Subject: Folding camera drone, 200,000 a year

We supply gadgets to two large retail chains. They renegotiate the range with us every year and drop whatever comes back too often. For next season they want a mini quadcopter with a live camera that folds to go in a pocket. The buyers are beginners of 14 and over, flying in dry rooms. We expect to sell 200,000 a year.

It is flown from a phone over Wi-Fi or from our existing 2.4 GHz handset, out to 30 m. It takes off and lands at one button and holds its height by itself. It should fly for 7 minutes on one 3.7 V lithium cell, at a mean draw of 7.4 W, and weigh no more than 40 g.

Folded, it must fit our carrying case, which is 75 x 75 x 36 mm inside. Open and ready for a beginner, it must fit a display box 160 mm square. The cell comes out for charging on our USB lead, which ends in a BT2.0 socket.

Beginners fly into walls. A flat wall must meet something other than the blades, and that protection must come off by hand. Whatever folds must stay put in flight, but give way in a collision and not break. We drop samples from 1.5 m onto a wooden floor. No wires may hang where they can snag. Customers change cell and blades without tools. The radio must pass EN 300 328 and the cell IEC 62133-2.

Our contract plant has toolmaking, presswork, turning, moulding, vacuum forming, die cutting, ultrasonic welding, printing and board assembly. Its regular suppliers cover motors, cells, magnets, springs, fasteners, castings, carbon plate and radio modules.

---

## What 40 g and a 75 mm case ask for

At 40 g each rotor carries 10 g in hover. I want half as much again for climbing, so 15 g a rotor. The other load cases are:

- a sideways knock at a rotor
- a hard landing on one foot at ten times the weight, 4 N
- an arm pushed against its stop by hand
- the cell thrown against its door in a fall

## Folding flat

The hinges stand 24 mm from the centre on the diagonals, and each rotor 24 mm further out. Neighbouring rotors are 67.9 mm apart, which leaves 20 mm between 48 mm discs. An arm that swings in by 110° brings its rotor to 2 × 24 × cos 55° = 27.5 mm from the centre, beside a hollow side of the body. Over the 11 mm pods that makes 65 mm. All four arms turn the same way, so each takes its own side.

| Choice | Taken | Alternative | Why it loses |
|---|---|---|---|
| Folding | Level swing, vertical axes | Arms fold down | 24 + 5.5 mm below the hinge and 10.4 above make 40 mm; the case has 36 |
| Motor | Coreless 6 × 15 mm, direct | 7 mm can | About 2.5 g more in all, for thrust not needed |
| | | Brushless | 24 power transistors on the board against 4, and three leads through each hinge |
| Motor leads | Through the fold axis | Round the hinge | They hang outside and can snag |
| Detent | Leaf moulded on the frame | Ball and steel spring | 800,000 of each to place every year |

## Thrust and seven minutes

The motor runs free at 50,000 rpm on 3.7 V, which gives 3.7 / 5,236 = 0.71 N mm per ampere. At the expected 32 to 35 g, hover needs about 0.4 N mm, or 0.6 A. Full throttle takes about 0.75 N mm and 1.1 A, and stall gives 1.4 N mm at 2 A. I estimate 15 g a rotor at full throttle, still to be tested.

With pulsed drive and freewheel diodes the cell supplies less than the motors' current. I count 2 A in all, which is 7.4 W. Four fifths of 300 mAh at 2 A last 7.2 minutes. Four stalled motors and the electronics take 8.3 A, and about 9.3 A on a full cell at 4.2 V; the cell (30 C) and the BT2.0 pair are both good for 9 A continuous. The controller is to cut the drives after half a second, and the pair takes 15 A at peak; the cell's short-time limit must be confirmed by its supplier.

## A hinge that carries its wires

The hub is hollow. Its skirt turns on a 5.8 mm stub of the lower shell, and a 3.8 mm journal on top turns in the frame. Both have 0.1 mm of play a side. Two 0.6 mm leads rise through the journal's 2.2 mm bore, where folding only twists them. Shell and frame hold the hub at both ends, so it needs no screw.

Two pairs of stops end the swing: a key on the hub in a slot of the frame, and cheeks in the hub against a horn on the stub. Together they should bear about 25 N at the rotor, to be tested.

## Holding the arm, and letting it go

In flight the hinge sees the motor's reaction, 0.75 N mm, and the arm's inertia: 3.6 g at 3 g and 24 mm is 2.5 N mm. The detent is estimated at 65 N mm open, or 2.7 N at the rotor. That is far above flight loads, yet a knock toward the folded side swings the arm in. A knock the other way meets the open stop.

The leaf is 7.8 mm long, 3.7 mm tall and 1.5 mm thick at its root. Between notches it presses with about 4.8 N: 4.8 × 7.8 / (3.7 × 1.5² / 6) = 27 MPa. In a notch about 1.2 N remains, or 7 MPa.

The arm is a channel 6.6 mm wide and 5.9 mm tall with 0.8 mm walls. Its section modulus is about 12 mm³, so 4 N on the foot, 20 mm from the hub's edge, gives 7 MPa.

## Body stacked round the cell

The 27.5 × 20 × 7.5 mm cell lies across the belly, behind a door. Above it come the Wi-Fi module in a tray of the frame, the flight board and the canopy. The tray's walls are open, because the module gives off 0.7 W. Four screws from below clamp 1 mm webs of the frame between shell and canopy. The door is estimated to bear 20 N, 240 times the cell's weight, which is too little for the 1.5 m drop.

## Meeting the wall first

Each guard reaches 40 mm from its rotor axis, against 24 mm for the blade. At 45° to the arm it still reaches 38 mm, so any flat wall meets a guard first. Its split collar snaps onto the foot cap and pulls off downward.

## Pieces

At 200,000 craft a year every plastic piece is moulded.

| Piece | Material | Process | What it asks of the shape |
|---|---|---|---|
| Lower shell | ABS | Injection moulding | One slide, for the camera's eye |
| Frame, canopy, door | ABS | Injection moulding | Walls about 0.95 mm; snaps and openings along the pull |
| Arm, foot cap | PA6, tough and safe beside a warm motor | Injection moulding | Arm open below; loop and lugs formed without slides |
| Propellers, two hands | PA6 | Injection moulding | Upright blade edges, 0.45 mm |
| Guard | PP, which bends and returns | Injection moulding | Parting follows the rising loop |
| Flight board | FR4, four layers | Etched, placed, reflowed | All machine-placed parts on top |
| Barometer collar, module tape, cell cushion | Foam | Die cut | Flat outlines |

Motors, cell, camera, Wi-Fi module, switch, battery connectors, aerials and tapping screws are bought.

## Wires and aerials

Motor leads run down into the foot cap, up its chin and along the arm, where a tongue of the cap covers them. The slide switch is rated 0.3 A, so it only works a transistor that carries the main current. The battery socket hangs on a flying lead and is parted outside the bay. The Wi-Fi aerial runs forward and down into the belly, away from the board's copper.

## Assembly and service

1. Press each motor into its arm, lay the leads and snap on the foot cap.
2. Stick the camera in the nose and set the arms on their stubs, where the horns keep them upright.
3. Lower the frame, drawing the leads through; add module and board, and solder from above.
4. Fit the canopy and drive four screws.
5. Fit cushion, plugs, cell and door, then propellers and guards.

Cell, propellers and guards are made to change by hand. A new arm means opening the body and soldering two joints.

## Check against the brief

- **Mass, 40 g:** 32 to 35 g by estimate; to be weighed.
- **Flight, 7 minutes at 7.4 W:** 7.2 minutes by calculation, with almost no reserve; to be tested.
- **Case, 75 × 75 × 36 mm:** met, 65 × 65 × 32.1 mm with guards off and blades turned along the sides.
- **Box, 160 mm:** met, 144.5 mm over the guards.
- **Flat wall before blades:** met. The guards lie below the blades and leave their sides open, so they don't keep out fingers or curtains. The box and the leaflet's first page therefore carry a printed warning to keep fingers, hair and eyes clear of the blades.
- **Guards off by hand:** about 6 N estimated; to be tested.
- **Stays open, gives way:** partly missed. An arm gives way in one direction only; a knock the other way, or end-on, goes into its stops and pivot. The rest is to be tested. The hold depends on friction and on how far the ABS leaf relaxes. The open notch must let go both ways, with its stops set further back, and the guard must spring when hit end-on; both have to be worked out.
- **1.5 m drop:** likely missed; to be tested. The arm's channel reaches 50 MPa at about 30 N on a foot. With the force rising evenly to 30 N on each of four feet, 40 g stop in 2 × 0.59 J / 120 N = 9.8 mm; the arms bend by about 2 mm, and the nose strikes the floor after 5.8 mm. Even at that 120 N the cell presses on its door with 120 × 8.5 / 40 = 25.5 N, against 20 N. Softer feet, stronger arms and a stronger latch and tabs for the door are still to be designed; the case leaves 3.9 mm of height, and the flight time hardly a gram.
- **No loose wires:** met. Motor leads run inside cap, arm and fold axis, all others inside the closed body.
- **Cell and blades without tools, BT2.0 charging:** met for the plug, not yet shown for every cell; pulling a pressed propeller off by hand is to be tested. A cell at its upper length of 28 mm leaves 3 mm for a 3 mm plug, with no play for tolerances. The bay must be lengthened or a lower limit agreed with the cell's supplier, and the plant must gauge incoming cells to it.
- **Live picture, control by phone and handset, 30 m range, height hold, one-button flight, EN 300 328:** to be tested. The handset's radio protocol has still to be asked of you.
- **IEC 62133-2:** to be shown by the cell supplier's certificate.

Open points, none yet in the model that follows and each holding up its release:

- arms that yield both ways, and guards that spring end-on
- feet, arms and door for the drop
- play for the longest cell beside its plug

design.py (build123d, millimetres) builds the pieces and their assembly, and ends with product, the parts list, where each made piece names the folder of its shop programs. Part 1 of 2:

FILE: design.py
"""Foldable mini quadcopter with a Wi-Fi camera. The nose points to -y, the feet stand on z = 0."""
import math

from build123d import *


# ---- Axes
HINGE_R = 24  # centre to each fold axis
ARM_L = 24  # fold axis to rotor axis
FOLD = 110  # degrees, anticlockwise from above
CORNERS = {"front left": 225, "front right": 315, "rear right": 45, "rear left": 135}
CLOCKWISE = ("front right", "rear left")

# ---- Outline shared by the three shells
WAIST = 17.1  # centre to the middle of a hollow side
HOLLOW_R = 29
TIP = 28.9  # centre to a corner's flat
TIP_R = 2.6
WALL = 0.95
LEAN = 3  # draft of the black flanks, which are narrowest at their seam
DRAFT = 1
CORE_DRAFT = 0.75
PLAY = 0.1  # a side, between mouldings
RIB = 0.7
ROOT_R = 0.3  # inside corners
EDGE = 0.3  # broken edges and lead-ins

# ---- Heights of the body
Z_DOOR = 10.65
Z_TUB = Z_DOOR + WALL
Z_BELLY = 11.6
Z_BELLY_FLOOR = Z_BELLY + WALL
Z_BOTTOM = 13.8
Z_FLOOR = Z_BOTTOM + WALL
Z_SILL = 15.9
Z_SEAM = 19
Z_DECK = 22
Z_DECK_TOP = 23
Z_RIM = 24
Z_TOP = 29.4
SEAM_INSET = (Z_SEAM - Z_BOTTOM) * math.tan(math.radians(LEAN))
WALL_END = 12.4  # a flank runs from here, beside one hub, to the next arm's window
WINDOW_LOW, WINDOW_HIGH = -2.6, -6.8  # the window's slanted end, at the seam and at the deck

# ---- Canopy
DOME_R = 130
FLANK = 30  # lean of the hollow flanks
CROWN_TIP, CROWN_TIP_R = 26.8, 1.5  # the corners' flats where the flanks, drawn on, reach Z_TOP
CREASE_R = 0.7
RIM_H = 0.5  # upright edge under the flanks

# ---- Screws: tapping screws 1.4
SCREW_D, SCREW_HEAD_D, SCREW_HEAD_H = 1.4, 2.7, 1.15
PILOT_D, CLEAR_D = 1.1, 1.6
BODY_SCREW_L, BOARD_SCREW_L, BOARD_PILOT_L = 6, 4, 3.4
BODY_SCREWS = [(sx * 8, sy * 14.4) for sy in (-1, 1) for sx in (-1, 1)]
TUBE_D, TUBE_BORE = 5, 3  # wells of the lower shell
BOSS_D = 3.1  # the wells' spigots and the canopy's bosses: each screw clamps a web of the frame between the two
Z_HEAD, Z_SPIGOT, Z_BOSS, Z_PAD, Z_PILOT_END = 21.1, 22.4, 23.4, 23.9, 27.4
PAD_D = 6.2

# ---- Cell 752025, its bay and door
CELL_L, CELL_W, CELL_T, CELL_END_L, CELL_END_T = 27.5, 20, 7.5, 3, 4  # the length is over its protection board
BAY_X, BAY_FRONT = 15.5, -10.4
BAY_REAR = BAY_FRONT + CELL_W + 1
CELL_AT = (CELL_L / 2 - BAY_X + 0.15, (BAY_FRONT + BAY_REAR) / 2)  # the plugs lie at its right end
CUSHION_T = 1.5  # foam over the cell, squeezed by a third; the rest is room to swell
Z_FENCE, FRONT_FENCE_X, REAR_FENCE_X = 18.5, 9.5, -14
SKIRT_X, SKIRT_END = 12.9, 16  # the door's right side rises at 45 degrees under the plugs
TAB_X, TAB_W, TAB_L = 11.6, 2.4, 1.1
# The door's latch is a U-spring. Its two square barbs lie on a catch at the height of the tabs, on which the door swings.
# It opens at 2.7 N on its tab, at 20 MPa; the cell's weight draws the barbs further in, and the door bears 20 N.
LATCH_X, LATCH_W, LATCH_T = -2.3, 5, 1.1
LATCH_Y, Z_LATCH, LATCH_R = 12.7, 17, 1.6  # its bow
CATCH_Y, Z_CATCH, POCKET_REAR = 15, 11.9, 15.7
LATCH_BARB, LATCH_BARB_W, LATCH_LEAD = 0.6, 1.5, 2.2
PRESS_TAB, PRESS_LIP = 1.8, 0.8  # stands under the door, with a lip for a fingernail
VENTS, VENT_PITCH, VENT_L, VENT_W = 6, 3.8, 12, 1.5

# ---- Nose and camera
BELLY_X, BELLY_FRONT, BELLY_RAMP = 6.2, -16.4, 2.4  # its front wall runs out in a ramp at each end
SPUR_AT, SPUR_D = (-10, -17), 1.8  # a point under the front left flank
MARK_D, MARK_H = 1.2, 0.3  # a dot under each anticlockwise blade, and under the corners that take them
NOSE_X, NOSE_FRONT, Z_NOSE, NOSE_DRAFT = 3.6, -15.4, 5.8, 1.5
BEAD_R, BEAD_PROUD = 0.45, 0.3  # down the two front edges of the nose
CAMERA_W, CAMERA_T, LENS_D, LENS_L = 4.5, 2.3, 3.2, 0.5
EYE_D = 1
CAMERA_Y = -11.5  # its back
Z_CAMERA = Z_NOSE + WALL
Z_LENS = Z_CAMERA + CAMERA_W / 2

# ---- Arm and hinge
ARM_W, ARM_WALL, ARM_EDGE_R = 6.6, 0.8, 0.5
Z_ARM, Z_ARM_TOP = Z_SILL + PLAY, Z_DECK - PLAY
HUB_R = 3.9
HUB_BORE_R = 2.7
STUB_R, Z_STUB = 2.9, 17.1  # lower pivot
SEAT_R = 4.3
JOURNAL_R, JOURNAL_BORE, Z_JOURNAL = 1.9, 2.2, Z_RIM + 0.2  # hollow upper pivot
BEARING_R = 4.6  # the deck is raised to the rim round it
# Two stops end the swing both ways, and together bear 0.6 N m, which is 25 N at the rotor. Angles count from the open arm
KEY_R, KEY_FROM, KEY_TO = 3.6, 90, 250  # above: this sector of the hub runs on up through a slot in the deck
CHEEK, CHEEK_R, Z_HORN = 50, 1.1, 19  # below: two cheeks in the hub meet a horn on the stub, which also keeps the arm upright while it is fitted
NIB_AT, NIB_D, NIB_L = 4.6, 1.3, 1.2  # under the deck, just behind the folded arm
# Detent: a tapered leaf of the frame lies tangent to the hub, and its nose drops into one of two notches
DETENT_AT = 225  # degrees from the open arm
NOTCH_R, Z_NOTCH = 3.35, 19.7  # the notch's floor
HOLD_FLANK, RAMP_FLANK = 80, 10  # the steep flank holds the arm open, the ramp holds it folded
LEAF_L, LEAF_ROOT_T, LEAF_TIP_T = 7.8, 1.5, 1.05
LEAF_GAP = 0.9  # behind its root, where the slots end round
LEAF_ROOT_R, LEAF_TIP_R, LEAF_END = 5, 3.9, 0.5  # its face, from the fold axis, and its end
LEAF_SET = 0.25  # the free nose stands this much inside the notch's floor; the pivot's play takes 0.1 of it
NOSE_AT, NOSE_FLAT = -0.35, 0.25  # the foot of its steep flank, along the leaf
Z_LEAF, Z_LEAF_TOP = 19.9, 23.6
WAY_W = 1.8  # passages for a motor's two leads
RIBS_AT, ARM_RIB, WAY_DRAFT = (8, 14.5), 0.6, 2.5  # pairs of ribs in the channel
Z_COVER, COVER_T = Z_ARM + 0.2, 0.7  # a tongue of the foot cap shuts the channel under the leads

# ---- Motor: coreless 6 x 15
MOTOR_D, MOTOR_L, MOTOR_NOSE_D, MOTOR_RECESS = 6, 15, 2.2, 0.4
SHAFT_D, SHAFT_OUT = 1, 5
GRIP = 0.1  # interference of can and shaft
Z_MOTOR = 26.3  # its front face

# ---- Pod
POD_R, POD_CROWN_R, POD_TOP_R = 5.5, 4.1, 0.8
Z_POD_BEND, Z_POD_TOP = 19, Z_MOTOR + ARM_WALL
POD_BORE_R = POD_R - ARM_WALL
Z_SLEEVE = 22.6
SLOT_W, SLOT_R, Z_SLOT = 2.2, 2.3, 23.4
CROWN_HOLE_D = 2.8
BLEND_L, BLEND_H = 1, 1.2  # where the arm's back runs up into the pod
BARB_W, BARB_OUT, Z_BARB = 2, 0.55, 20
SNAP_PLAY = 0.1  # over the barb, and under the can

# ---- Foot cap
CAP_R, CAP_LOW_R, CAP_WALL = 4.75, 4.1, 0.8
Z_CAP_SEAT, Z_CAP_CONE, Z_NUB = 13.8, 5.9, 2.7
NUB_R = 1.65
SPIGOT_H = 2.2
LUG_W, LUG_OUT, LUG_H = 2, 0.4, 1.6  # two lugs that the guard's collar snaps over
CHIN_W, CHIN_OUT, Z_CHIN, Z_CHIN_ROOT = 4.4, 7, 12, 10
KEEL_W, KEEL_OUT, Z_KEEL = 3.2, 5.1, 8.3
WAY_OUT, Z_WAY = 4.25, 9.2
LOOP_W, LOOP_T, LOOP_FLARE, Z_LOOP = 4.4, 0.7, 0.45, 21.2

# ---- Guard
COLLAR_R, COLLAR_H, COLLAR_GRIP = 6, 2, 0.2
HEEL_H, HEEL_R = 1, 6.6  # under the collar, at the legs' roots
GUARD_REACH, GUARD_BOW_R, GUARD_CORNER_R = 40.1, 68, 5  # outer edge
GUARD_SPREAD, GUARD_ROOT = 27.5, 1.6  # a leg's angle, and its outer edge's offset at the rotor axis
BAR_W, BAR_H, BAR_EDGE = 1.4, 1.7, 0.3
GUARD_RISE, Z_GUARD = 10.2, 13.4  # the loop's middle plane meets the rotor axis at this height

# ---- Propeller
Z_PROP, PROP_HUB_D, PROP_HUB_H, PROP_HUB_EDGE_R = 27.8, 3.4, 4.3, 0.5
PROP_BORE_D, PROP_VENT_D, PROP_SEAT = 1.05, 0.4, Z_MOTOR + SHAFT_OUT - Z_PROP  # the shaft's end meets a shoulder
BLADE_EDGE, BLADE_T = 0.45, 0.75
# radius, chord, pitch angle, height of the chord's middle above the hub's foot
BLADE = [(0.8, 3.8, 48, 1.9), (4, 5.2, 35, 1.8), (8, 6.7, 27, 1.6), (13, 7.4, 22, 1.5), (17.5, 6.5, 19, 1.6),
         (21, 4.7, 17, 1.7), (23, 2.7, 16, 1.7), (23.9, 0.9, 16, 1.7)]

# ---- Electrics
BOARD_X, BOARD_Y, BOARD_T, BOARD_CORNER_R = 14.8, 12.2, 0.8, 1
TONGUE_X, TONGUE_Y = 5.6, 14.6
Z_BOARD = 24.2
Z_BOARD_TOP = Z_BOARD + BOARD_T
BOARD_SCREWS = [(-12.3, 4.4), (12.3, -4.4)]
BOARD_PEGS = [(13.2, 5.6), (-3.3, -10.7)]
PEG_D, PEG_HOLE_D, POST_D, BOARD_BOSS_D = 1, 1.2, 2, 3.2
MOTOR_PADS, MOTOR_HOLE_D = [(13.5, 10.4), (11.9, 10.4)], 0.5  # plus and minus, mirrored to each corner
LINK_PADS, LINK_HOLE_D = [(x, -10.9) for x in (1.6, 2.8, 4, 5.2)], 0.45  # soldered from above: plus, minus, receive, transmit
SWITCH_AT = (-13.2, -3.6)
SWITCH_L, SWITCH_W, SWITCH_H, SWITCH_PITCH, SWITCH_HOLE_D = 8.5, 3.7, 3.5, 2.5, 0.9
LEVER_L, LEVER_W, LEVER_T, SWITCH_TRAVEL = 3, 1.5, 1.5, 2
SUPPLY_PADS, SUPPLY_HOLE_D = [(3.8, 12.2), (1.4, 12.2)], 1.1  # plus and minus of the socket's flying lead
SUPPLY_SLOT = (-1.4, 5.2, 10.2, 14)  # in the deck, which the socket passes
SOCKET_W, SOCKET_T, SOCKET_L, SOCKET_PITCH = 6.2, 3, 6.5, 2.4  # BT2.0 pair
PLUG_IN, PLUG_OUT = 3, 4
SOCKET_AT = (BAY_X - PLAY - SOCKET_T / 2, 0.3, Z_BOTTOM + SOCKET_W / 2)  # its mouth, as stowed
TAIL = 1.7  # soldered pins, trimmed
AERIAL_AT, AERIAL_D, AERIAL_HOLE_D, AERIAL_H, AERIAL_L, AERIAL_TAIL = (11.9, 3.2), 0.6, 0.7, 2.1, 22, 5.5
BAROMETER_AT, FOAM_D, FOAM_T, FOAM_HOLE_D, FOAM_SQUEEZE = (3.7, -7), 6.5, 2, 3.4, 0.6
WIFI_L, WIFI_W, WIFI_T, WIFI_PARTS = 18, 16, 0.6, 1.4
WIFI_AERIAL_AT, WIFI_AERIAL_Y, Z_WIFI_AERIAL = (-4.7, -5.5), -14.8, 13  # its root on the module, and its run in the belly
LINK_SOCKET_AT, LINK_PITCH = (5, -7.6), 1
TAPE_L, TAPE_W, TAPE_T, TAPE_CORNER_R = 14, 12, 0.5, 1
Z_TRAY, Z_TRAY_FLOOR = 20.1, 21.2
Z_WIFI = Z_TRAY_FLOOR + TAPE_T
TRAY_X, TRAY_Y = WIFI_L / 2 + 0.3, WIFI_W / 2 + 0.3
TRAY_VENT_X, TRAY_VENT_Y, TRAY_VENT_W = 6, (-2.5, 5.5), 2.2
RIBBON_SLOT, RIBBON_Y = (-5.15, 5.15, -15.3, -11.9), -12.9  # the Wi-Fi aerial passes it too
Z_SWITCH_SLOT = 21.1
LEAD_D, CELL_LEAD_D, LINK_D, RIBBON_T = 0.6, 1.3, 0.5, 0.3

UP = (Align.CENTER, Align.CENTER, Align.MIN)
DOWN = (Align.CENTER, Align.CENTER, Align.MAX)


def level(z):
    return Plane.XY.offset(z)


def tan(degrees):
    return math.tan(math.radians(degrees))


def polar(r, degrees):
    return r * math.cos(math.radians(degrees)), r * math.sin(math.radians(degrees))


def quadrant(corner):
    """The signs of x and y at that corner."""
    return [math.copysign(1, v) for v in polar(1, CORNERS[corner])]


def hinge(corner):
    """The fold axis on the floor, with x along the open arm."""
    return Rot(0, 0, CORNERS[corner]) * Pos(HINGE_R, 0, 0)


def rotor(corner):
    return hinge(corner) * Pos(ARM_L, 0, 0)


HINGES = [hinge(corner) for corner in CORNERS]
DETENTS = [place * Rot(0, 0, DETENT_AT) for place in HINGES]  # x through the nose, y from the leaf's root to its tip


def plan(inset=0.0, waist=WAIST, tip=TIP, tip_r=TIP_R):
    """The body's outline: a square with hollow sides and blunt corners."""
    with BuildSketch() as outline:
        Rectangle(2 * (tip - inset), 2 * (tip - inset), rotation=45)
        with PolarLocations(waist + HOLLOW_R, 4):
            Circle(HOLLOW_R + inset, mode=Mode.SUBTRACT)
        fillet(outline.vertices(), tip_r - inset)
    return outline.sketch


def panel(x0, x1, y0, y1, corner=0.0):
    """A rectangle by its edges."""
    with BuildSketch() as outline:
        with Locations(((x0 + x1) / 2, (y0 + y1) / 2)):
            Rectangle(abs(x1 - x0), abs(y1 - y0))
        if corner:
            fillet(outline.vertices(), corner)
    return outline.sketch


def sector(r, start, end):
    with BuildSketch() as outline:
        with BuildLine():
            Polyline(polar(r, start), (0, 0), polar(r, end))
            ThreePointArc(polar(r, end), polar(r, (start + end) / 2), polar(r, start))
        make_face()
    return outline.sketch


def room(mouth, depth, draft):
    """A moulded hollow, from its mouth to a floor with round corners."""
    with BuildPart() as hollow:
        extrude(mouth, depth, taper=draft)
        fillet(hollow.faces().sort_by(Axis.Z)[-1 if depth > 0 else 0].edges(), ROOT_R)
    return hollow.part


def bay(grow=0.0):
    return panel(-BAY_X - grow, BAY_X + grow, BAY_FRONT - grow, BAY_REAR + grow, 0.6 + grow)


def pocket(rear, grow=0.0):
    """The latch's room behind the bay."""
    half = LATCH_W / 2 + 2 * PLAY + grow
    return panel(LATCH_X - half, LATCH_X + half, BAY_REAR - 1, rear + grow, 0.2 + grow)


def under_door(depth=0.0, front=-TIP, rear=TIP):
    """All that lies under the door's inner face, or that much deeper in its wall."""
    knee, z = SKIRT_X + depth * tan(22.5), Z_TUB - depth
    top = knee + Z_BOTTOM - z
    with BuildPart() as space:
        with BuildSketch(Plane.XZ.offset(-rear)):
            Polygon((-TIP, 0), (TIP, 0), (TIP, Z_BOTTOM), (top, Z_BOTTOM), (knee, z), (-TIP, z), align=None)
        extrude(amount=rear - front)
    return space.part


def mark():
    """A raised dot that points down."""
    with BuildPart() as dot:
        with Locations((0, 0, PLAY)):
            Cone(MARK_D / 2 - MARK_H, MARK_D / 2 + PLAY, MARK_H + PLAY, align=DOWN)
    return dot.part


def canopy_form(wall=0.0):
    """The canopy's outside, or with a wall the room in it: leaning flanks under a shallow dome."""
    inset = wall / math.cos(math.radians(FLANK))
    with BuildPart() as form:
        crown = plan(inset, WAIST - (Z_TOP - Z_RIM - RIM_H) * tan(FLANK), CROWN_TIP, CROWN_TIP_R)
        loft([level(Z_RIM) * plan(inset), level(Z_RIM + RIM_H) * plan(inset), level(Z_TOP) * crown], ruled=True)
        with Locations((0, 0, Z_TOP - DOME_R - 0.001)):
            Sphere(DOME_R - wall, rotation=(0, -90, 0), mode=Mode.INTERSECT)
        if not wall:
            fillet(form.faces().filter_by(GeomType.SPHERE).edges(), CREASE_R)
    return form.part


def make_canopy():
    with BuildPart() as canopy:
        add(canopy_form())
        add(canopy_form(WALL), mode=Mode.SUBTRACT)
        with BuildPart() as bosses:
            with BuildSketch(level(Z_BOSS)):
                with Locations(*BODY_SCREWS):
                    Circle(BOSS_D / 2)
            extrude(amount=Z_TOP - Z_BOSS, taper=-CORE_DRAFT)
            with BuildSketch(level(Z_RIM + PLAY)):  # each is tied to the flank
                for x, y in BODY_SCREWS:
                    add(panel(x - RIB / 2, x + RIB / 2, y, y + math.copysign(4.5, y)))
            extrude(amount=Z_TOP - Z_RIM, taper=-CORE_DRAFT)
            with BuildSketch(level(Z_BOARD_TOP + FOAM_T - FOAM_SQUEEZE)):  # a ring presses on the barometer's foam
                with Locations(BAROMETER_AT):
                    Circle((FOAM_D + FOAM_HOLE_D) / 4 + WALL / 2)
                    Circle((FOAM_D + FOAM_HOLE_D) / 4 - WALL / 2, mode=Mode.SUBTRACT)
            extrude(amount=Z_TOP - Z_BOARD_TOP)
            with BuildPart(mode=Mode.INTERSECT):
                add(canopy_form(WALL / 2))
                with Locations((0, 0, Z_RIM)):
                    Box(2 * TIP, 2 * TIP, Z_RIM - Z_BOSS, align=DOWN)
        with Locations(*[(x, y, Z_BOSS) for x, y in BODY_SCREWS]):
            Cylinder(PILOT_D / 2, Z_PILOT_END - Z_BOSS, align=UP, mode=Mode.SUBTRACT)
            Cone(CLEAR_D / 2, PILOT_D / 2, 0.3, align=UP, mode=Mode.SUBTRACT)
    return canopy.part


def notch_outline(r):
    """A saw tooth with its floor at that radius, where the bent leaf's nose comes to lie."""
    y, rise, run = NOSE_AT + 0.05, 1, 2
    with BuildSketch() as outline:
        Polygon((r + rise, y + NOSE_FLAT + run), (r + run * tan(RAMP_FLANK), y + NOSE_FLAT + run), (r, y + NOSE_FLAT), (r, y), (r + rise, y - rise / tan(HOLD_FLANK)), align=None)
    return outline.sketch


def leaf_outline():
    """The detent's leaf as moulded."""
    r = NOTCH_R - LEAF_SET
    neck = NOSE_AT - (LEAF_TIP_R - r) / tan(HOLD_FLANK)
    with BuildSketch() as outline:
        Polygon((r + LEAF_END - NOSE_AT - NOSE_FLAT, LEAF_END), (r, NOSE_AT + NOSE_FLAT), (r, NOSE_AT), (LEAF_TIP_R, neck), (LEAF_ROOT_R, -LEAF_L),
                (LEAF_ROOT_R + LEAF_ROOT_T, -LEAF_L), (LEAF_TIP_R + LEAF_TIP_T, neck), (LEAF_TIP_R + LEAF_TIP_T / 2, LEAF_END), align=None)
    return outline.sketch


def leaf_window():
    """The opening in the deck that the leaf swings in."""
    near, back, end = NOTCH_R - LEAF_SET - 0.15, LEAF_ROOT_R + LEAF_ROOT_T, LEAF_END + 0.6
    with BuildSketch() as outline:
        Polygon((near, end), (near - 0.6, -near), (near, -near - 0.6), (near, -LEAF_L), (back + LEAF_GAP, -LEAF_L), (back + 0.15, -LEAF_L / 2),
                (back + 0.15, LEAF_END + 0.15), (LEAF_ROOT_R, end), align=None)
        with Locations((LEAF_ROOT_R - LEAF_GAP / 2, -LEAF_L), (back + LEAF_GAP / 2, -LEAF_L)):
            Circle(LEAF_GAP / 2)
    return outline.sketch


def tray_vents():
    """Openings in the four walls of the module's tray: air from the arms' windows passes over the module."""
    with BuildSketch() as outline:
        for turn in (0, 180):
            add(Rot(0, 0, turn) * panel(-TRAY_VENT_X, TRAY_VENT_X, TRAY_Y + WALL - TRAY_VENT_W, TRAY_Y + WALL))
            add(Rot(0, 0, turn) * panel(TRAY_X + WALL - TRAY_VENT_W, TRAY_X + WALL, *TRAY_VENT_Y))
    return outline.sketch


def switch_notch():
    x, y = SWITCH_AT
    half = (LEVER_W + SWITCH_TRAVEL + 1) / 2
    return panel(-TIP, x, y - half, y + half)


def make_frame():
    with BuildPart() as frame:
        extrude(level(Z_RIM) * plan(), Z_SEAM - Z_RIM, taper=LEAN)
        add(room(level(Z_SEAM) * plan(SEAM_INSET + WALL), Z_DECK - Z_SEAM, CORE_DRAFT), mode=Mode.SUBTRACT)
        add(room(level(Z_RIM) * plan(WALL), Z_DECK_TOP - Z_RIM, LEAN), mode=Mode.SUBTRACT)
        for side in range(4):  # the windows that the arms swing in
            with BuildSketch(Plane(Rot(0, 0, 90 * side) * Plane.XZ.offset(WALL_END).location)):
                Polygon((-TIP, Z_SEAM), (WINDOW_LOW, Z_SEAM), (WINDOW_HIGH, Z_DECK), (-TIP, Z_DECK), align=None)
            extrude(amount=TIP, mode=Mode.SUBTRACT)

        # hinges: the bearing with the key's slot, and the nib
        for place in HINGES:
            with Locations(place * Pos(0, 0, Z_RIM)):
                Cylinder(BEARING_R, Z_RIM - Z_DECK_TOP, align=DOWN)
            with BuildSketch(Plane(place * Pos(0, 0, Z_DECK))):
                Circle(JOURNAL_R + PLAY)
                add(sector(KEY_R + PLAY, KEY_FROM, KEY_TO + FOLD))
            extrude(amount=Z_RIM - Z_DECK, mode=Mode.SUBTRACT)
            with Locations(place * Pos(0, 0, Z_DECK)):
                Cone(JOURNAL_R + PLAY + EDGE, JOURNAL_R + PLAY, EDGE, align=UP, mode=Mode.SUBTRACT)
            with Locations(place * Rot(0, 0, FOLD) * Pos(NIB_AT, (ARM_W + NIB_D) / 2 + PLAY, Z_DECK)):
                Cone(NIB_D / 2 - 0.25, NIB_D / 2, NIB_L, align=DOWN)

        # eyes for the body screws
        with Locations(*[(x, y, Z_PAD) for x, y in BODY_SCREWS]):
            Cylinder(PAD_D / 2, Z_PAD - Z_DECK_TOP, align=DOWN)

        # detents: each leaf stands out from a block at a corner of the tray
        extrude(level(Z_TRAY) * panel(-TRAY_X - WALL, TRAY_X + WALL, -TRAY_Y - WALL, TRAY_Y + WALL, 1.4), Z_DECK - Z_TRAY)
        for place in DETENTS:
            with BuildSketch(Plane(place * Pos(LEAF_ROOT_R, -LEAF_L, Z_LEAF))):
                Polygon((0, 0), (0.5, -1.8), (3, -1.8), (3, 0), align=None)
            extrude(amount=Z_LEAF_TOP - Z_LEAF)
            extrude(place * (level(Z_LEAF) * leaf_window()), Z_RIM - Z_LEAF, dir=(0, 0, 1), mode=Mode.SUBTRACT)
            extrude(place * (level(Z_LEAF) * leaf_outline()), Z_LEAF_TOP - Z_LEAF, dir=(0, 0, 1))

        # tray of the Wi-Fi module, and the board's posts
        add(room(level(Z_RIM) * panel(-TRAY_X, TRAY_X, -TRAY_Y, TRAY_Y, 0.5), Z_TRAY_FLOOR - Z_RIM, DRAFT), mode=Mode.SUBTRACT)
        extrude(level(Z_TRAY) * tray_vents(), Z_RIM - Z_TRAY, mode=Mode.SUBTRACT)
        with Locations(*[(x, y, Z_TRAY) for x, y in BOARD_SCREWS]):
            Cylinder(BOARD_BOSS_D / 2, Z_BOARD - Z_TRAY, align=UP)
        with BuildSketch(level(Z_TRAY)):
            for x, y in BOARD_SCREWS:
                add(panel(math.copysign(TRAY_X + WALL / 2, x), x, y - 1, y + 1))
        extrude(amount=Z_DECK - Z_TRAY)
        with Locations(*[(x, y, Z_BOARD) for x, y in BOARD_SCREWS]):
            CounterSinkHole(PILOT_D / 2, CLEAR_D / 2, BOARD_PILOT_L)
        with Locations(*[(x, y, Z_BOARD) for x, y in BOARD_PEGS]):
            Cylinder(POST_D / 2, Z_BOARD - Z_DECK_TOP, align=DOWN)
            Cylinder(PEG_D / 2, BOARD_T, align=UP)
        with Locations(*[(x, y, Z_BOARD + BOARD_T) for x, y in BOARD_PEGS]):
            Cone(PEG_D / 2, PEG_D / 2 - 0.2, 0.3, align=UP)

        # holes for the body screws, and openings for supply lead, ribbon and switch
        with Locations(*[(x, y, Z_PAD) for x, y in BODY_SCREWS]):
            CounterBoreHole(CLEAR_D / 2 + PLAY, BOSS_D / 2 + PLAY, Z_PAD - Z_BOSS, Z_PAD - Z_DECK)
        with Locations(*[(x, y, Z_DECK) for x, y in BODY_SCREWS]):
            Cone(BOSS_D / 2 + 2 * PLAY, BOSS_D / 2 + PLAY, Z_SPIGOT - Z_DECK, align=UP, mode=Mode.SUBTRACT)
        with BuildSketch(level(Z_DECK)):
            add(panel(*SUPPLY_SLOT, 0.5))
            add(panel(*RIBBON_SLOT, 0.5))
            with Locations(SWITCH_AT):
                RectangleRounded(SWITCH_H + 0.5, SWITCH_L + 0.5, 0.3)
        extrude(amount=Z_RIM - Z_DECK, mode=Mode.SUBTRACT)
        extrude(level(Z_SWITCH_SLOT) * switch_notch(), Z_RIM - Z_SWITCH_SLOT, mode=Mode.SUBTRACT)
    return frame.part


def camera_pocket():
    return panel(-CAMERA_W / 2 - 0.15, CAMERA_W / 2 + 0.15, CAMERA_Y - CAMERA_T - LENS_L - PLAY, CAMERA_Y + PLAY, 0.2)


def belly_room(grow=0.0):
    return panel(WALL - BELLY_X - grow, BELLY_X - WALL + grow, BELLY_FRONT + WALL - grow, BAY_FRONT - WALL + grow, 0.3)


def tab_rooms(grow=0.0, corner=0.0):
    """The rooms over the two ledges that the door's tabs lie on."""
    half = TAB_W / 2 + PLAY + grow
    with BuildSketch() as outline:
        for x in (-TAB_X, TAB_X):
            add(panel(x - half, x + half, BAY_FRONT - WALL - TAB_L - 2 * PLAY - grow, BAY_FRONT + grow, corner))
    return outline.sketch


def make_lower_shell():
    with BuildPart() as shell:
        extrude(level(Z_BOTTOM) * plan(), Z_SEAM - Z_BOTTOM, taper=LEAN)
        chamfer(shell.faces().sort_by(Axis.Z)[0].edges(), EDGE)
        add(room(level(Z_SEAM) * plan(SEAM_INSET + WALL), Z_FLOOR - Z_SEAM, CORE_DRAFT), mode=Mode.SUBTRACT)
        for side in range(4):  # the windows that the arms swing in
            extrude(Rot(0, 0, 90 * side) * (level(Z_SEAM) * panel(-TIP, WINDOW_LOW, -TIP, -WALL_END)), Z_SILL - Z_SEAM, taper=DRAFT, mode=Mode.SUBTRACT)

        # seats and stubs of the four hubs, cored from below
        with Locations(*[place * Pos(0, 0, Z_FLOOR) for place in HINGES]):
            Cylinder(SEAT_R, Z_SILL - Z_FLOOR, align=UP)
            Cylinder(STUB_R, Z_STUB - Z_FLOOR, align=UP)
        chamfer(shell.edges().filter_by(GeomType.CIRCLE).filter_by_position(Axis.Z, Z_STUB - 0.01, Z_STUB + 0.01), EDGE)
        with BuildPart(mode=Mode.PRIVATE) as horn:
            with BuildSketch(level(Z_SILL)):
                add(sector(STUB_R, CHEEK + FOLD, 360 - CHEEK))
                Circle(CHEEK_R - PLAY, mode=Mode.SUBTRACT)
            extrude(amount=Z_HORN - Z_SILL)
            chamfer(horn.edges().group_by(Axis.Z)[-1], EDGE)
        with Locations(*HINGES):
            add(horn.part)
        with Locations(*[place * Pos(0, 0, Z_BOTTOM) for place in HINGES]):
            Cone(STUB_R - 0.7, STUB_R - WALL - 0.1, Z_STUB - WALL - Z_BOTTOM, align=UP, mode=Mode.SUBTRACT)

        with Locations(*[hinge(corner) * Pos(STUB_R + 0.5, 0, Z_BOTTOM) for corner in CORNERS if corner not in CLOCKWISE]):
            add(mark())
        with Locations((*SPUR_AT, Z_BOTTOM)):
            Cone(0.2, SPUR_D / 2, Z_BOTTOM - Z_BELLY, align=DOWN)

        # the belly, and the cell's tub with two ledges for the door's tabs and a box for its latch
        with BuildPart():
            extrude(level(Z_BOTTOM) * panel(-BELLY_X, BELLY_X, BELLY_FRONT, 0, 1), Z_BELLY - Z_BOTTOM, taper=DRAFT)
            extrude(level(Z_TUB) * bay(WALL), Z_BOTTOM - Z_TUB, taper=-DRAFT)
            extrude(level(Z_BOTTOM) * tab_rooms(WALL + 0.05, 1), Z_DOOR - Z_BOTTOM, taper=DRAFT)
            extrude(level(Z_BOTTOM) * pocket(POCKET_REAR, WALL + 0.05), Z_DOOR - Z_BOTTOM, taper=DRAFT)
            with BuildSketch(Plane.XZ.offset(-BELLY_FRONT - PLAY)):
                for side in (-1, 1):
                    x = side * (BELLY_X - WALL)
                    Polygon(*[(x, Z_BOTTOM), (x, Z_BELLY), (side * (BELLY_X - PLAY), Z_BELLY), (side * (BELLY_X + BELLY_RAMP), Z_BOTTOM)][::side], align=None)
            extrude(amount=-WALL)
            with Locations(*[(x, y, Z_BOTTOM) for x, y in BODY_SCREWS]):
                Cone(TUBE_BORE / 2 + 0.15, TUBE_BORE / 2 + 0.1, Z_BOTTOM - Z_BELLY, align=DOWN, mode=Mode.SUBTRACT)
            add(under_door(0, BAY_FRONT - WALL - PLAY, BAY_REAR + WALL + PLAY), mode=Mode.SUBTRACT)
        extrude(level(Z_FLOOR) * belly_room(0.05), Z_BELLY_FLOOR - Z_FLOOR, taper=DRAFT, mode=Mode.SUBTRACT)
        extrude(level(Z_FLOOR) * tab_rooms(0.05), Z_TUB - Z_FLOOR, taper=DRAFT, mode=Mode.SUBTRACT)

        # nose
        with BuildSketch(level(Z_BELLY_FLOOR)):
            spread = (Z_BELLY_FLOOR - Z_NOSE) * tan(NOSE_DRAFT)
            add(panel(-NOSE_X - spread, NOSE_X + spread, NOSE_FRONT - spread, BAY_FRONT, 0.7))
        extrude(amount=Z_NOSE - Z_BELLY_FLOOR, taper=NOSE_DRAFT)
        chamfer(shell.faces().sort_by(Axis.Z)[0].edges(), 0.25)
        with Locations(*[(side * (NOSE_X - BEAD_PROUD), NOSE_FRONT + BEAD_R - BEAD_PROUD, Z_NOSE + EDGE) for side in (-1, 1)]):
            Cone(BEAD_R, BEAD_R + spread, Z_BELLY - Z_NOSE, align=UP)
        extrude(level(Z_CAMERA) * camera_pocket(), Z_BELLY_FLOOR - Z_CAMERA, taper=-DRAFT, mode=Mode.SUBTRACT)
        with Locations(Location((0, CAMERA_Y - CAMERA_T, Z_LENS), (90, 0, 0))):
            Cone(EYE_D / 2, EYE_D / 2 + 0.6, 2, align=UP, mode=Mode.SUBTRACT)

        # wells of the body screws, each tied to the flank
        with BuildPart() as wells:
            with Locations(*[(x, y, Z_FLOOR) for x, y in BODY_SCREWS]):
                Cone(TUBE_D / 2, TUBE_D / 2 - (Z_DECK - Z_FLOOR) * tan(CORE_DRAFT), Z_DECK - Z_FLOOR, align=UP)
            chamfer(wells.edges().filter_by(GeomType.CIRCLE).group_by(Axis.Z)[-1], EDGE)
        for x, y in BODY_SCREWS:
            top = Z_SEAM if x * y < 0 else Z_SILL
            toward = math.degrees(math.atan2(math.copysign(WAIST + HOLLOW_R, y) - y, -x))
            with BuildSketch(Plane(Pos(x, y, Z_FLOOR) * Rot(0, 0, toward))):
                add(panel(0, 3, -1.7, 1.7))
            extrude(amount=top - Z_FLOOR, taper=DRAFT)
        with Locations(*[(x, y, Z_DECK) for x, y in BODY_SCREWS]):
            Cylinder(BOSS_D / 2, Z_SPIGOT - Z_DECK, align=UP)
        with Locations(*[(x, y, Z_BOTTOM) for x, y in BODY_SCREWS]):
            Cone(TUBE_BORE / 2 + (Z_HEAD - Z_BOTTOM) * tan(CORE_DRAFT), TUBE_BORE / 2, Z_HEAD - Z_BOTTOM, align=UP, mode=Mode.SUBTRACT)
            Cylinder(CLEAR_D / 2, Z_SPIGOT - Z_BOTTOM, align=UP, mode=Mode.SUBTRACT)

        # the bay, the latch's pocket with its catch, and the fences that back the cell's long sides
        extrude(level(Z_TUB) * bay(), Z_FLOOR - Z_TUB, taper=-DRAFT, mode=Mode.SUBTRACT)
        extrude(level(Z_DOOR) * pocket(CATCH_Y), Z_CATCH - Z_DOOR, mode=Mode.SUBTRACT)
        extrude(level(Z_DOOR) * pocket(CATCH_Y, EDGE), EDGE, taper=45, mode=Mode.SUBTRACT)
        extrude(level(Z_CATCH) * pocket(POCKET_REAR), Z_SILL - Z_CATCH, taper=-DRAFT, mode=Mode.SUBTRACT)
        with BuildSketch(level(Z_FLOOR)):
            add(panel(-FRONT_FENCE_X, FRONT_FENCE_X, BAY_FRONT - WALL, BAY_FRONT - PLAY))
            add(panel(REAR_FENCE_X, LATCH_X - LATCH_W / 2 - 0.4, BAY_REAR + PLAY, BAY_REAR + WALL))
            for x, y in BODY_SCREWS[:3]:  # tied to the wells
                add(panel(x - 1, x + 1, y - math.copysign(TUBE_D / 2 + 0.8, y), y - math.copysign(TUBE_D / 2 - 0.5, y)))
        extrude(amount=Z_FENCE - Z_FLOOR, taper=CORE_DRAFT)
    return shell.part


def latch_profile():
    """The U-spring, from the door up over its bow and down to the press tab."""
    front, back, inside, low = LATCH_Y - LATCH_R, CATCH_Y - 0.15, LATCH_R - LATCH_T, Z_DOOR - PRESS_TAB
    with BuildSketch(Plane.YZ) as profile:
        with BuildLine():
            Polyline((front, Z_LATCH), (front - 0.15, Z_DOOR), (front - 0.15 + LATCH_T, Z_DOOR), (LATCH_Y - inside, Z_LATCH))
            ThreePointArc((LATCH_Y - inside, Z_LATCH), (LATCH_Y, Z_LATCH + inside), (LATCH_Y + inside, Z_LATCH))
            Polyline((LATCH_Y + inside, Z_LATCH), (back - LATCH_T, Z_CATCH), (back - LATCH_T + 0.1, low), (back + 0.1, low), (back, Z_CATCH), (LATCH_Y + LATCH_R, Z_LATCH))
            ThreePointArc((LATCH_Y + LATCH_R, Z_LATCH), (LATCH_Y, Z_LATCH + LATCH_R), (front, Z_LATCH))
        make_face()
    return profile.sketch


def make_door():
    front, back, low = BAY_FRONT - WALL, CATCH_Y - 0.15, Z_DOOR - PRESS_TAB
    with BuildPart() as door:
        with BuildSketch(level(Z_DOOR)):
            add(panel(-BAY_X - WALL, SKIRT_END, front, BAY_REAR + WALL, 1.5))
            add(panel(-NOSE_X - 0.4, NOSE_X + 0.4, -TIP, BAY_FRONT + 0.2), mode=Mode.SUBTRACT)
            with Locations(CELL_AT), GridLocations(VENT_PITCH, 0, VENTS, 1):
                SlotOverall(VENT_L, VENT_W, rotation=90, mode=Mode.SUBTRACT)
        extrude(amount=Z_BOTTOM - Z_DOOR)
        add(under_door(), mode=Mode.INTERSECT)
        add(under_door(WALL), mode=Mode.SUBTRACT)
        for y in (SOCKET_AT[1] - PLUG_OUT / 2, SOCKET_AT[1] + SOCKET_L / 2):  # two ribs carry the plugs
            with BuildSketch(Plane.XZ.offset(-y)):
                Polygon((SKIRT_X, Z_TUB), (SKIRT_X + Z_BOTTOM - Z_TUB, Z_BOTTOM), (SKIRT_X, Z_BOTTOM), align=None)
            extrude(amount=WALL / 2, both=True)
        for x in (-TAB_X, TAB_X):  # tabs, which lie on the shell's ledges
            extrude(level(Z_TUB) * panel(x - TAB_W / 2, x + TAB_W / 2, front - TAB_L, front + WALL, 0.4), WALL)
        with BuildPart():  # latch: the barbs lead in above and are square below, and the lip lies between them
            extrude(Pos(LATCH_X, 0, 0) * latch_profile(), LATCH_W / 2, both=True)
            z, tip = Z_CATCH + PLAY / 2, CATCH_Y + LATCH_BARB
            for side in (-1, 1):
                with BuildSketch(Plane.YZ.offset(LATCH_X + side * (LATCH_W - LATCH_BARB_W) / 2)):
                    Polygon((back - 0.4, z), (tip, z), (tip, z + EDGE), (back - 0.4, z + EDGE + LATCH_LEAD), align=None)
                extrude(amount=LATCH_BARB_W / 2, both=True)
            with BuildSketch(Plane.YZ.offset(LATCH_X)):
                Polygon((back, low), (back + PRESS_LIP, low), (back + PRESS_LIP, low + 0.6), (back, low + 0.8), align=None)
            extrude(amount=LATCH_W / 2 - LATCH_BARB_W, both=True)
            outline = panel(LATCH_X - LATCH_W / 2, LATCH_X + LATCH_W / 2, 0, TIP)
            with BuildPart(mode=Mode.INTERSECT):
                extrude(level(Z_DOOR) * outline, Z_DECK - Z_DOOR, taper=DRAFT)
                extrude(level(Z_DOOR) * outline, -PRESS_TAB)
    return door.part


def pod_profile():
    with BuildSketch(Plane.XZ) as profile:
        with BuildLine():
            Polyline((POD_CROWN_R, Z_POD_TOP), (0, Z_POD_TOP), (0, Z_ARM), (POD_R, Z_ARM), (POD_R, Z_POD_BEND))
            TangentArc((POD_R, Z_POD_BEND), (POD_CROWN_R, Z_POD_TOP), tangent=(0, 1))
        make_face()
        fillet(profile.vertices().group_by(Axis.Y)[-1].sort_by(Axis.X)[-1], POD_TOP_R)
    return profile.sketch


def pod_room(wall=0.0):
    """The hollow in the pod, which narrows to the motor's sleeve."""
    sleeve = (MOTOR_D - GRIP) / 2
    with BuildSketch(Plane.XZ) as profile:
        Polygon((0, Z_ARM), (POD_BORE_R + wall, Z_ARM), (POD_BORE_R + wall, Z_POD_BEND), (POD_BORE_R - 0.2 + wall, Z_SLEEVE - 1.4 + wall),
                (sleeve, Z_SLEEVE + wall), (sleeve, Z_MOTOR), (0, Z_MOTOR), align=None)
    return profile.sketch


def make_arm():
    pod = Pos(ARM_L, 0, 0)
    pod_axis = Axis((ARM_L, 0, 0), (0, 0, 1))
    height, room_top = Z_ARM_TOP - Z_ARM, Z_ARM_TOP - ARM_WALL
    with BuildPart() as arm:
        with BuildSketch(Plane.YZ) as beam:
            with Locations((0, Z_ARM)):
                Trapezoid(ARM_W, height, 90 - DRAFT, align=(Align.CENTER, Align.MIN))
            fillet(beam.vertices().group_by(Axis.Y)[-1], ARM_EDGE_R)
        extrude(amount=ARM_L)
        with Locations((0, 0, Z_ARM)):
            Cone(HUB_R, HUB_R - height * tan(DRAFT), height, align=UP)
        revolve(pod * pod_profile(), pod_axis)
        with BuildPart() as blend:
            with Locations((ARM_L, 0, Z_ARM_TOP)):
                Cone(POD_R - 0.3 + BLEND_L, POD_R - 0.6, BLEND_H, align=UP)
            extrude(level(Z_ARM_TOP) * panel(0, ARM_L, ARM_EDGE_R + 0.15 - ARM_W / 2, ARM_W / 2 - ARM_EDGE_R - 0.15), BLEND_H, taper=5, mode=Mode.INTERSECT)

        # hub: journal, stop key, and the detent's notches, which flare at the top to lead the nose in
        with BuildPart() as journal:
            with BuildSketch(level(Z_ARM_TOP)):
                Circle(JOURNAL_R)
                add(sector(KEY_R, KEY_FROM, KEY_TO))
            extrude(amount=Z_JOURNAL - Z_ARM_TOP)
            chamfer(journal.edges().group_by(Axis.Z)[-1], EDGE)
        for turn in (DETENT_AT, DETENT_AT - FOLD):
            rows = ((Z_NOTCH, NOTCH_R + 0.02), (Z_LEAF_TOP, NOTCH_R - 0.02), (Z_JOURNAL, NOTCH_R - LEAF_SET - PLAY))
            loft([Pos(0, 0, z) * Rot(0, 0, turn) * notch_outline(r) for z, r in rows], ruled=True, mode=Mode.SUBTRACT)

        # hollows of hub, channel and pod, and the leads' way through them
        with BuildPart(mode=Mode.SUBTRACT):
            with Locations((0, 0, Z_ARM)):
                Cylinder(STUB_R + PLAY, Z_HORN + PLAY - Z_ARM, align=UP)
                Cone(HUB_BORE_R, HUB_BORE_R - (room_top - Z_ARM) * tan(CORE_DRAFT), room_top - Z_ARM, align=UP)
            with BuildSketch(level(Z_STUB + PLAY)):  # the cheeks stay
                add(sector(HUB_R, -CHEEK, CHEEK))
                Circle(CHEEK_R + PLAY, mode=Mode.SUBTRACT)
            extrude(amount=room_top - Z_STUB, mode=Mode.SUBTRACT)
        with Locations((0, 0, Z_JOURNAL)):
            CounterSinkHole(JOURNAL_BORE / 2, JOURNAL_BORE / 2 + 0.2, Z_JOURNAL - room_top)
        half = ARM_W / 2 - ARM_WALL
        ends = [HUB_R + 0.1, *RIBS_AT, ARM_L - POD_R + 0.2]
        for start, end in zip(ends, ends[1:]):
            cell = panel(start + ARM_RIB / 2 * (start in RIBS_AT), end - ARM_RIB / 2 * (end in RIBS_AT), -half, half, 0.4)
            add(room(level(Z_ARM) * cell, room_top - Z_ARM, DRAFT), mode=Mode.SUBTRACT)
        extrude(level(Z_ARM) * panel(0, ARM_L, -WAY_W / 2, WAY_W / 2), room_top - Z_ARM, taper=WAY_DRAFT, mode=Mode.SUBTRACT)
        extrude(level(Z_ARM) * panel(RIBS_AT[0] - 1, RIBS_AT[1] + 1, -half, half), Z_COVER + COVER_T - Z_ARM, taper=DRAFT, mode=Mode.SUBTRACT)  # the cover lies on the ribs
        revolve(pod * pod_room(), pod_axis, mode=Mode.SUBTRACT)
        with Locations((ARM_L, 0, Z_MOTOR)):
            Cylinder(CROWN_HOLE_D / 2, ARM_WALL, align=UP, mode=Mode.SUBTRACT)

        # four slots part the crown into a sleeve that springs on the can
        for k in range(4):
            extrude(pod * Rot(0, 0, 45 + 90 * k) * (level(Z_POD_TOP) * panel(SLOT_R, 2 * POD_R, -SLOT_W / 2, SLOT_W / 2)), Z_SLOT - Z_POD_TOP, taper=DRAFT, mode=Mode.SUBTRACT)

        # the barb for the cap's loop, and the notch that the loop passes
        with BuildSketch(Plane.XZ):
            root, tip = ARM_L + POD_R - 0.3, ARM_L + POD_R + BARB_OUT
            Polygon((root, Z_BARB - 2.2), (tip, Z_BARB - 0.5), (tip, Z_BARB), (root, Z_BARB), align=None)
        extrude(amount=BARB_W / 2, both=True)
        extrude(level(Z_ARM) * panel(ARM_L, ARM_L + 2 * POD_R, -LOOP_W / 2 - PLAY, LOOP_W / 2 + PLAY), CAP_WALL + PLAY, mode=Mode.SUBTRACT)
    return arm.part


def cover_outline():
    """From the chin to the hub, where its tip shuts the leads' slot and is trapped over the shell's seat."""
    half = ARM_W / 2 - ARM_WALL - 1.5 * PLAY
    with BuildSketch() as outline:
        add(panel(HUB_R + 3 * PLAY - ARM_L, WALL - CHIN_OUT - PLAY, -half, half, 0.5))
        add(panel(STUB_R + 2 * PLAY - ARM_L, -CHIN_OUT, 1.5 * PLAY - WAY_W / 2, WAY_W / 2 - 1.5 * PLAY, 0.2))
    return outline.sketch


def make_foot_cap():
    z_motor_end, loop_in = Z_MOTOR - MOTOR_L - SNAP_PLAY, POD_R + PLAY
    spigot_r = POD_BORE_R - PLAY / 2
    bore_r, z_top = spigot_r - CAP_WALL + 0.1, Z_ARM + SPIGOT_H
    with BuildPart() as cap:
        with BuildSketch(Plane.XZ) as profile:
            Polygon((0, 0), (NUB_R - 0.1, 0), (NUB_R + 0.1, Z_NUB), (CAP_LOW_R, Z_CAP_CONE), (CAP_R, Z_CAP_SEAT), (CAP_R, Z_ARM), (spigot_r, Z_ARM),
                    (spigot_r, z_top - 0.4), (spigot_r - 0.2, z_top), (0, z_top), align=None)
            fillet(profile.vertices().group_by(Axis.Y)[0].sort_by(Axis.X)[-1], 1.2)
            fillet(profile.vertices().filter_by(lambda v: abs(v.Y - Z_CAP_CONE) < 0.01), 1)
        revolve(axis=Axis.Z)

        # chin and keel, which hide the leads and key the guard
        for width, out, z_nose, z_root in ((CHIN_W, CHIN_OUT, Z_CHIN, Z_CHIN_ROOT), (KEEL_W, KEEL_OUT, Z_KEEL + 0.9, Z_KEEL - 0.6)):
            with BuildPart():
                extrude(level(Z_ARM) * panel(-out, 0, -width / 2, width / 2, 0.5), z_root - Z_ARM, taper=DRAFT)
                split(bisect_by=Plane((-out, 0, z_nose), z_dir=(z_nose - z_root, 0, out - 3.6)), keep=Keep.TOP)

        for turn in (90, -90):  # lugs: the guard pulls off over their 45 degree backs at about 6 N
            with BuildSketch(Plane.XZ.rotated((0, 0, turn))):
                top = Z_ARM - COLLAR_H
                Polygon((CAP_R - 0.5, top - LUG_H), (CAP_R + LUG_OUT, top - 0.5), (CAP_R + LUG_OUT, top - 0.3), (CAP_R - 0.1, top + 0.2), (CAP_R - 0.5, top + 0.2), align=None)
            extrude(amount=LUG_W / 2, both=True)

        # hollow, with four ribs that centre the motor and catch its rim
        with BuildPart(mode=Mode.SUBTRACT):
            with BuildSketch(Plane.XZ):
                Polygon((0, 1.2), (0.7, 1.2), (0.9, Z_NUB + 0.3), (CAP_LOW_R - CAP_WALL, Z_CAP_CONE + 0.3), (bore_r - 0.05, Z_CAP_SEAT), (bore_r, z_top), (0, z_top), align=None)
            revolve(axis=Axis.Z)
            for k in range(4):
                with BuildSketch(Plane.XZ.rotated((0, 0, 45 + 90 * k))):
                    Polygon((MOTOR_D / 2 - 0.7, 2), (CAP_R, 2), (CAP_R, z_motor_end + 3.4), (MOTOR_D / 2 + 0.5, z_motor_end + 3.4), (MOTOR_D / 2 + 0.05, z_motor_end + 2.4),
                            (MOTOR_D / 2 + 0.02, z_motor_end), (MOTOR_D / 2 - 0.6, z_motor_end), align=None)
                extrude(amount=0.35, both=True, mode=Mode.SUBTRACT)
        extrude(level(Z_WAY) * panel(-WAY_OUT, 0, -WAY_W / 2 + 0.1, WAY_W / 2 - 0.1), z_top - Z_WAY, taper=-CORE_DRAFT, mode=Mode.SUBTRACT)
        extrude(level(Z_CHIN + 0.6) * panel(-CHIN_OUT + WALL, 0, -CHIN_W / 2 + WALL + 0.1, CHIN_W / 2 - WALL - 0.1, 0.3), z_top - Z_CHIN, taper=-CORE_DRAFT, mode=Mode.SUBTRACT)

        # the cover of the arm's channel, which stands on the chin
        extrude(level(Z_ARM) * panel(-CHIN_OUT, WALL - CHIN_OUT - PLAY, 0.5 - CHIN_W / 2, CHIN_W / 2 - 0.5), Z_COVER - Z_ARM)
        extrude(level(Z_COVER) * cover_outline(), COVER_T)

        # the loop that snaps over the pod's barb
        extrude(level(Z_ARM) * panel(bore_r + 0.15, loop_in + LOOP_T, -LOOP_W / 2, LOOP_W / 2), CAP_WALL)
        with BuildPart():
            with BuildSketch(Plane.XZ):
                Polygon((loop_in, Z_ARM), (loop_in + LOOP_T, Z_ARM), (loop_in + LOOP_T + 0.1, Z_BARB), (loop_in + LOOP_T + LOOP_FLARE, Z_LOOP - 0.3),
                        (loop_in + LOOP_T + LOOP_FLARE, Z_LOOP), (loop_in + LOOP_FLARE, Z_LOOP), (loop_in + 0.05, Z_BARB + 0.4), align=None)
            extrude(amount=LOOP_W, both=True)
            extrude(level(Z_ARM) * panel(0, 2 * POD_R, -LOOP_W / 2, LOOP_W / 2), Z_LOOP - Z_ARM, taper=DRAFT, mode=Mode.INTERSECT)
        extrude(level(Z_ARM) * panel(CAP_R + 0.1, 2 * POD_R, -BARB_W / 2 - 0.2, BARB_W / 2 + 0.2), Z_BARB + SNAP_PLAY - Z_ARM, taper=DRAFT, mode=Mode.SUBTRACT)
    return cap.part


def guard_loop(inset):
    """One edge of the loop: two straight legs and a shallow bow."""
    far = 2 * GUARD_REACH
    root = GUARD_ROOT - inset / math.cos(math.radians(GUARD_SPREAD))
    with BuildSketch() as outline:
        Polygon((-root / tan(GUARD_SPREAD), 0), (far, -root - far * tan(GUARD_SPREAD)), (far, root + far * tan(GUARD_SPREAD)), align=None)
        with Locations((GUARD_REACH - GUARD_BOW_R, 0)):
            Circle(GUARD_BOW_R - inset, mode=Mode.INTERSECT)
        fillet(outline.vertices().filter_by(lambda v: abs(v.Y) > 1), GUARD_CORNER_R - inset)
    return outline.sketch


GUARD_PLANE = Plane((0, 0, Z_GUARD), x_dir=(1, 0, tan(GUARD_RISE)), z_dir=(-tan(GUARD_RISE), 0, 1))

def make_guard():
    with BuildPart() as guard:
        with BuildSketch(level(Z_GUARD - BAR_H)):
            add(guard_loop(0))
            add(guard_loop(BAR_W), mode=Mode.SUBTRACT)
        extrude(amount=GUARD_REACH / 2)
        split(bisect_by=GUARD_PLANE.offset(BAR_H / 2), keep=Keep.BOTTOM)
        split(bisect_by=GUARD_PLANE.offset(-BAR_H / 2), keep=Keep.TOP)
        with Locations((0, 0, Z_GUARD)):
            Cylinder(COLLAR_R - 0.6, 4 * BAR_H, mode=Mode.SUBTRACT)
        flats = guard.faces().filter_by(lambda f: abs(f.normal_at().Z) > 0.9)
        chamfer(flats.edges().filter_by(lambda e: math.hypot(e.center().X, e.center().Y) > COLLAR_R), BAR_EDGE)

        # split collar, a little closer than the cap that it grips
        with BuildPart() as collar:
            with BuildSketch(level(Z_ARM)):
                Circle(COLLAR_R)
                Circle(CAP_R - COLLAR_GRIP / 2, mode=Mode.SUBTRACT)
            extrude(amount=-COLLAR_H)
            chamfer(collar.edges().filter_by(GeomType.CIRCLE), 0.2)
            extrude(level(Z_ARM) * panel(-2 * COLLAR_R, 0, -CHIN_W / 2 - PLAY, CHIN_W / 2 + PLAY), -COLLAR_H, mode=Mode.SUBTRACT)

        # a tooth keys the guard in the cap's loop
        with BuildPart() as tooth:
            with BuildSketch(level(Z_ARM - EDGE)):
                add(panel(CAP_R + 1.5 * PLAY, COLLAR_R - 1.5 * PLAY, -BARB_W / 2 - PLAY, BARB_W / 2 + PLAY))
            extrude(amount=EDGE + CAP_WALL)
            chamfer(tooth.edges().group_by(Axis.Z)[-1], 0.2)

        # heels brace the legs' roots; upside down they meet the pod before the collar can snap
        with BuildSketch(level(Z_ARM - COLLAR_H + EDGE)):
            add(guard_loop(0))
            add(guard_loop(BAR_W), mode=Mode.SUBTRACT)
            Circle(HEEL_R, mode=Mode.INTERSECT)
            Circle(CAP_R + PLAY, mode=Mode.SUBTRACT)
        extrude(amount=-HEEL_H - EDGE)
    return guard.part


def blade_section(row, hand):
    """Flat below and arched above, with upright edges for the mould. hand: 1 anticlockwise, -1 clockwise."""
    radius, chord, pitch, height = row
    across, rise = polar(chord / 2, pitch)
    edge = BLADE_EDGE / math.cos(math.radians(pitch)) / 2
    crown = edge + (BLADE_T - BLADE_EDGE) * min(1, chord / 5)
    with BuildSketch(Plane.YZ.offset(radius)) as section:
        with BuildLine():
            Polyline((across, height + hand * rise + edge), (across, height + hand * rise - edge),
                     (-across, height - hand * rise - edge), (-across, height - hand * rise + edge))
            ThreePointArc((-across, height - hand * rise + edge), (0, height + crown), (across, height + hand * rise + edge))
        make_face()
    return section.sketch


def propeller(hand):
    with BuildPart() as prop:
        blade = loft([blade_section(row, hand) for row in BLADE])
        add(blade.rotate(Axis.Z, 180))
        if hand > 0:
            radius, _, pitch, height = BLADE[2]
            with Locations(*[Rot(0, 0, turn) * Pos(radius, 0, height) * Rot(pitch, 0, 0) * Pos(0, 0, -BLADE_EDGE / 2) for turn in (0, 180)]):
                add(mark())
        with BuildPart() as hub:
            Cylinder(PROP_HUB_D / 2, PROP_HUB_H, align=UP)
            fillet(hub.edges().sort_by(Axis.Z)[-1], PROP_HUB_EDGE_R)
        with BuildSketch():  # three flats crush on the shaft, and leave the hub unstrained between them
            Circle(PROP_BORE_D / 2)
            RegularPolygon((SHAFT_D - GRIP) / 2, 3, major_radius=False, mode=Mode.INTERSECT)
        extrude(amount=PROP_SEAT, mode=Mode.SUBTRACT)
        Cylinder(PROP_VENT_D / 2, PROP_HUB_H, align=UP, mode=Mode.SUBTRACT)
        Cone(SHAFT_D / 2 + 0.2, SHAFT_D / 2 - GRIP, EDGE, align=UP, mode=Mode.SUBTRACT)
    return prop.part


def make_propeller_ccw():
    return propeller(1)


def make_propeller_cw():
    return propeller(-1)


def board_outline():
    with BuildSketch() as outline:
        Rectangle(2 * BOARD_X, 2 * BOARD_Y)
        add(panel(-TONGUE_X, TONGUE_X, 0, TONGUE_Y))
        fillet(outline.vertices(), BOARD_CORNER_R - 0.1)
    return outline.sketch


def make_flight_board():
    with BuildPart() as board:
        with BuildSketch():
            add(board_outline())
            with Locations(*BOARD_SCREWS):
                Circle(CLEAR_D / 2, mode=Mode.SUBTRACT)
            with Locations(*BOARD_PEGS):
                Circle(PEG_HOLE_D / 2, mode=Mode.SUBTRACT)
            with Locations(SWITCH_AT), GridLocations(0, SWITCH_PITCH, 1, 3):
                Circle(SWITCH_HOLE_D / 2, mode=Mode.SUBTRACT)
            with Locations(*SUPPLY_PADS):
                Circle(SUPPLY_HOLE_D / 2, mode=Mode.SUBTRACT)
            with Locations(*LINK_PADS):
                Circle(LINK_HOLE_D / 2, mode=Mode.SUBTRACT)
            with Locations(AERIAL_AT):
                Circle(AERIAL_HOLE_D / 2, mode=Mode.SUBTRACT)
            for x, y in MOTOR_PADS:
                with GridLocations(2 * x, 2 * y, 2, 2):
                    Circle(MOTOR_HOLE_D / 2, mode=Mode.SUBTRACT)
        extrude(amount=BOARD_T)
    return board.part


def make_barometer_foam():
    """An open-cell collar, squeezed by 30% under the canopy: it passes pressure, and keeps draught off the sensor.."""
    with BuildPart() as foam:
        with BuildSketch():
            Circle(FOAM_D / 2)
            Circle(FOAM_HOLE_D / 2, mode=Mode.SUBTRACT)
        extrude(amount=FOAM_T)
    return foam.part


def make_module_tape():
    with BuildPart() as tape:
        with BuildSketch():
            RectangleRounded(TAPE_L, TAPE_W, TAPE_CORNER_R)
        extrude(amount=TAPE_T)
    return tape.part


def make_cell_cushion():
    """Keeps the cell from rattling, and off the tray's edges.."""
    with BuildPart() as cushion:
        with BuildSketch():
            RectangleRounded(TAPE_L, TAPE_W, TAPE_CORNER_R)
        extrude(amount=CUSHION_T)
    return cushion.part


# ---- Bought parts
def make_motor_can():
    with BuildPart() as can:
        Cylinder(MOTOR_D / 2, MOTOR_L, align=DOWN)
        fillet(can.edges().group_by(Axis.Z)[-1], 0.4)
        Cylinder(MOTOR_NOSE_D / 2, 0.5, align=UP)
        with Locations((0, 0, -MOTOR_L)):  # the brush cap lies inside the rolled rim
            Cylinder(MOTOR_D / 2 - 0.5, MOTOR_RECESS, align=UP, mode=Mode.SUBTRACT)
        with Locations((0, 0, 0.5)):
            Hole(SHAFT_D / 2 + 0.02, MOTOR_L - 1.5)
    return can.part


def make_motor_shaft():
    with BuildPart() as shaft:
        with Locations((0, 0, SHAFT_OUT)):
            Cylinder(SHAFT_D / 2, SHAFT_OUT + MOTOR_L - 2, align=DOWN)
        chamfer(shaft.edges().group_by(Axis.Z)[-1], 0.1)
    return shaft.part


def make_cell():
    with BuildPart() as cell:
        extrude(panel(-CELL_L / 2, CELL_L / 2 - CELL_END_L, -CELL_W / 2, CELL_W / 2), CELL_T)
        fillet(cell.edges().filter_by(Axis.X), 1.8)
        fillet(cell.faces().sort_by(Axis.X)[0].edges(), 0.7)
        with Locations(((CELL_L - CELL_END_L) / 2, 0, CELL_T / 2)):  # protection board under tape
            Box(CELL_END_L, CELL_W - 1.5, CELL_END_T)
        fillet(cell.faces().sort_by(Axis.X)[-1].edges(), 0.5)
    return cell.part


def plug_section(shrink=0.0):
    """Two blunt corners key the pair."""
    with BuildSketch() as outline:
        Rectangle(SOCKET_W - 2 * shrink, SOCKET_T - 2 * shrink)
        chamfer(outline.vertices().group_by(Axis.Y)[-1], 0.6)
    return outline.sketch


def make_socket():
    """BT2.0, on the board's flying lead. Its mouth lies at z = 0."""
    with BuildPart() as socket:
        extrude(plug_section(), SOCKET_L)
        extrude(plug_section(0.4), PLUG_IN + PLAY, mode=Mode.SUBTRACT)
    return socket.part


def make_plug():
    """BT2.0, on the cell's leads."""
    with BuildPart() as plug:
        extrude(plug_section(0.385), PLUG_IN)
        extrude(plug_section(), -PLUG_OUT)
    return plug.part


def make_switch_body():
    with BuildPart() as body:
        with Locations(Location((0, 0, SWITCH_W / 2), (90, 0, 0))):
            Box(SWITCH_L - 0.4, SWITCH_W - 0.4, SWITCH_H)
            with Locations((0, 0, 0.4)):  # steel frame
                Box(SWITCH_L, SWITCH_W, SWITCH_H - 0.8)
            with Locations((0, 0, SWITCH_H / 2)):
                Box(LEVER_W + SWITCH_TRAVEL, LEVER_T + 0.2, 2, mode=Mode.SUBTRACT)
        with Locations((0, 0, 0.5)), GridLocations(SWITCH_PITCH, 0, 3, 1):
            Box(0.6, 0.4, TAIL + 0.5, align=DOWN)
    return body.part


def make_switch_lever():
    with BuildPart() as lever:
        with Locations(Location((-SWITCH_TRAVEL / 2, 0.95 - SWITCH_H / 2, SWITCH_W / 2), (90, 0, 0))):
            Box(LEVER_W, LEVER_T, LEVER_L + 0.95, align=UP)
    return lever.part


def make_aerial():
    with BuildPart() as aerial:
        with BuildLine():  # a quarter wave at 2.4 GHz, 29 in its sleeve
            FilletPolyline((0, 0, -BOARD_T), (0, 0, AERIAL_H), (-AERIAL_L, 0, AERIAL_H), (-AERIAL_L, -AERIAL_TAIL, AERIAL_H), radius=1)
        with BuildSketch(level(-BOARD_T)):
            Circle(AERIAL_D / 2)
        sweep()
    return aerial.part
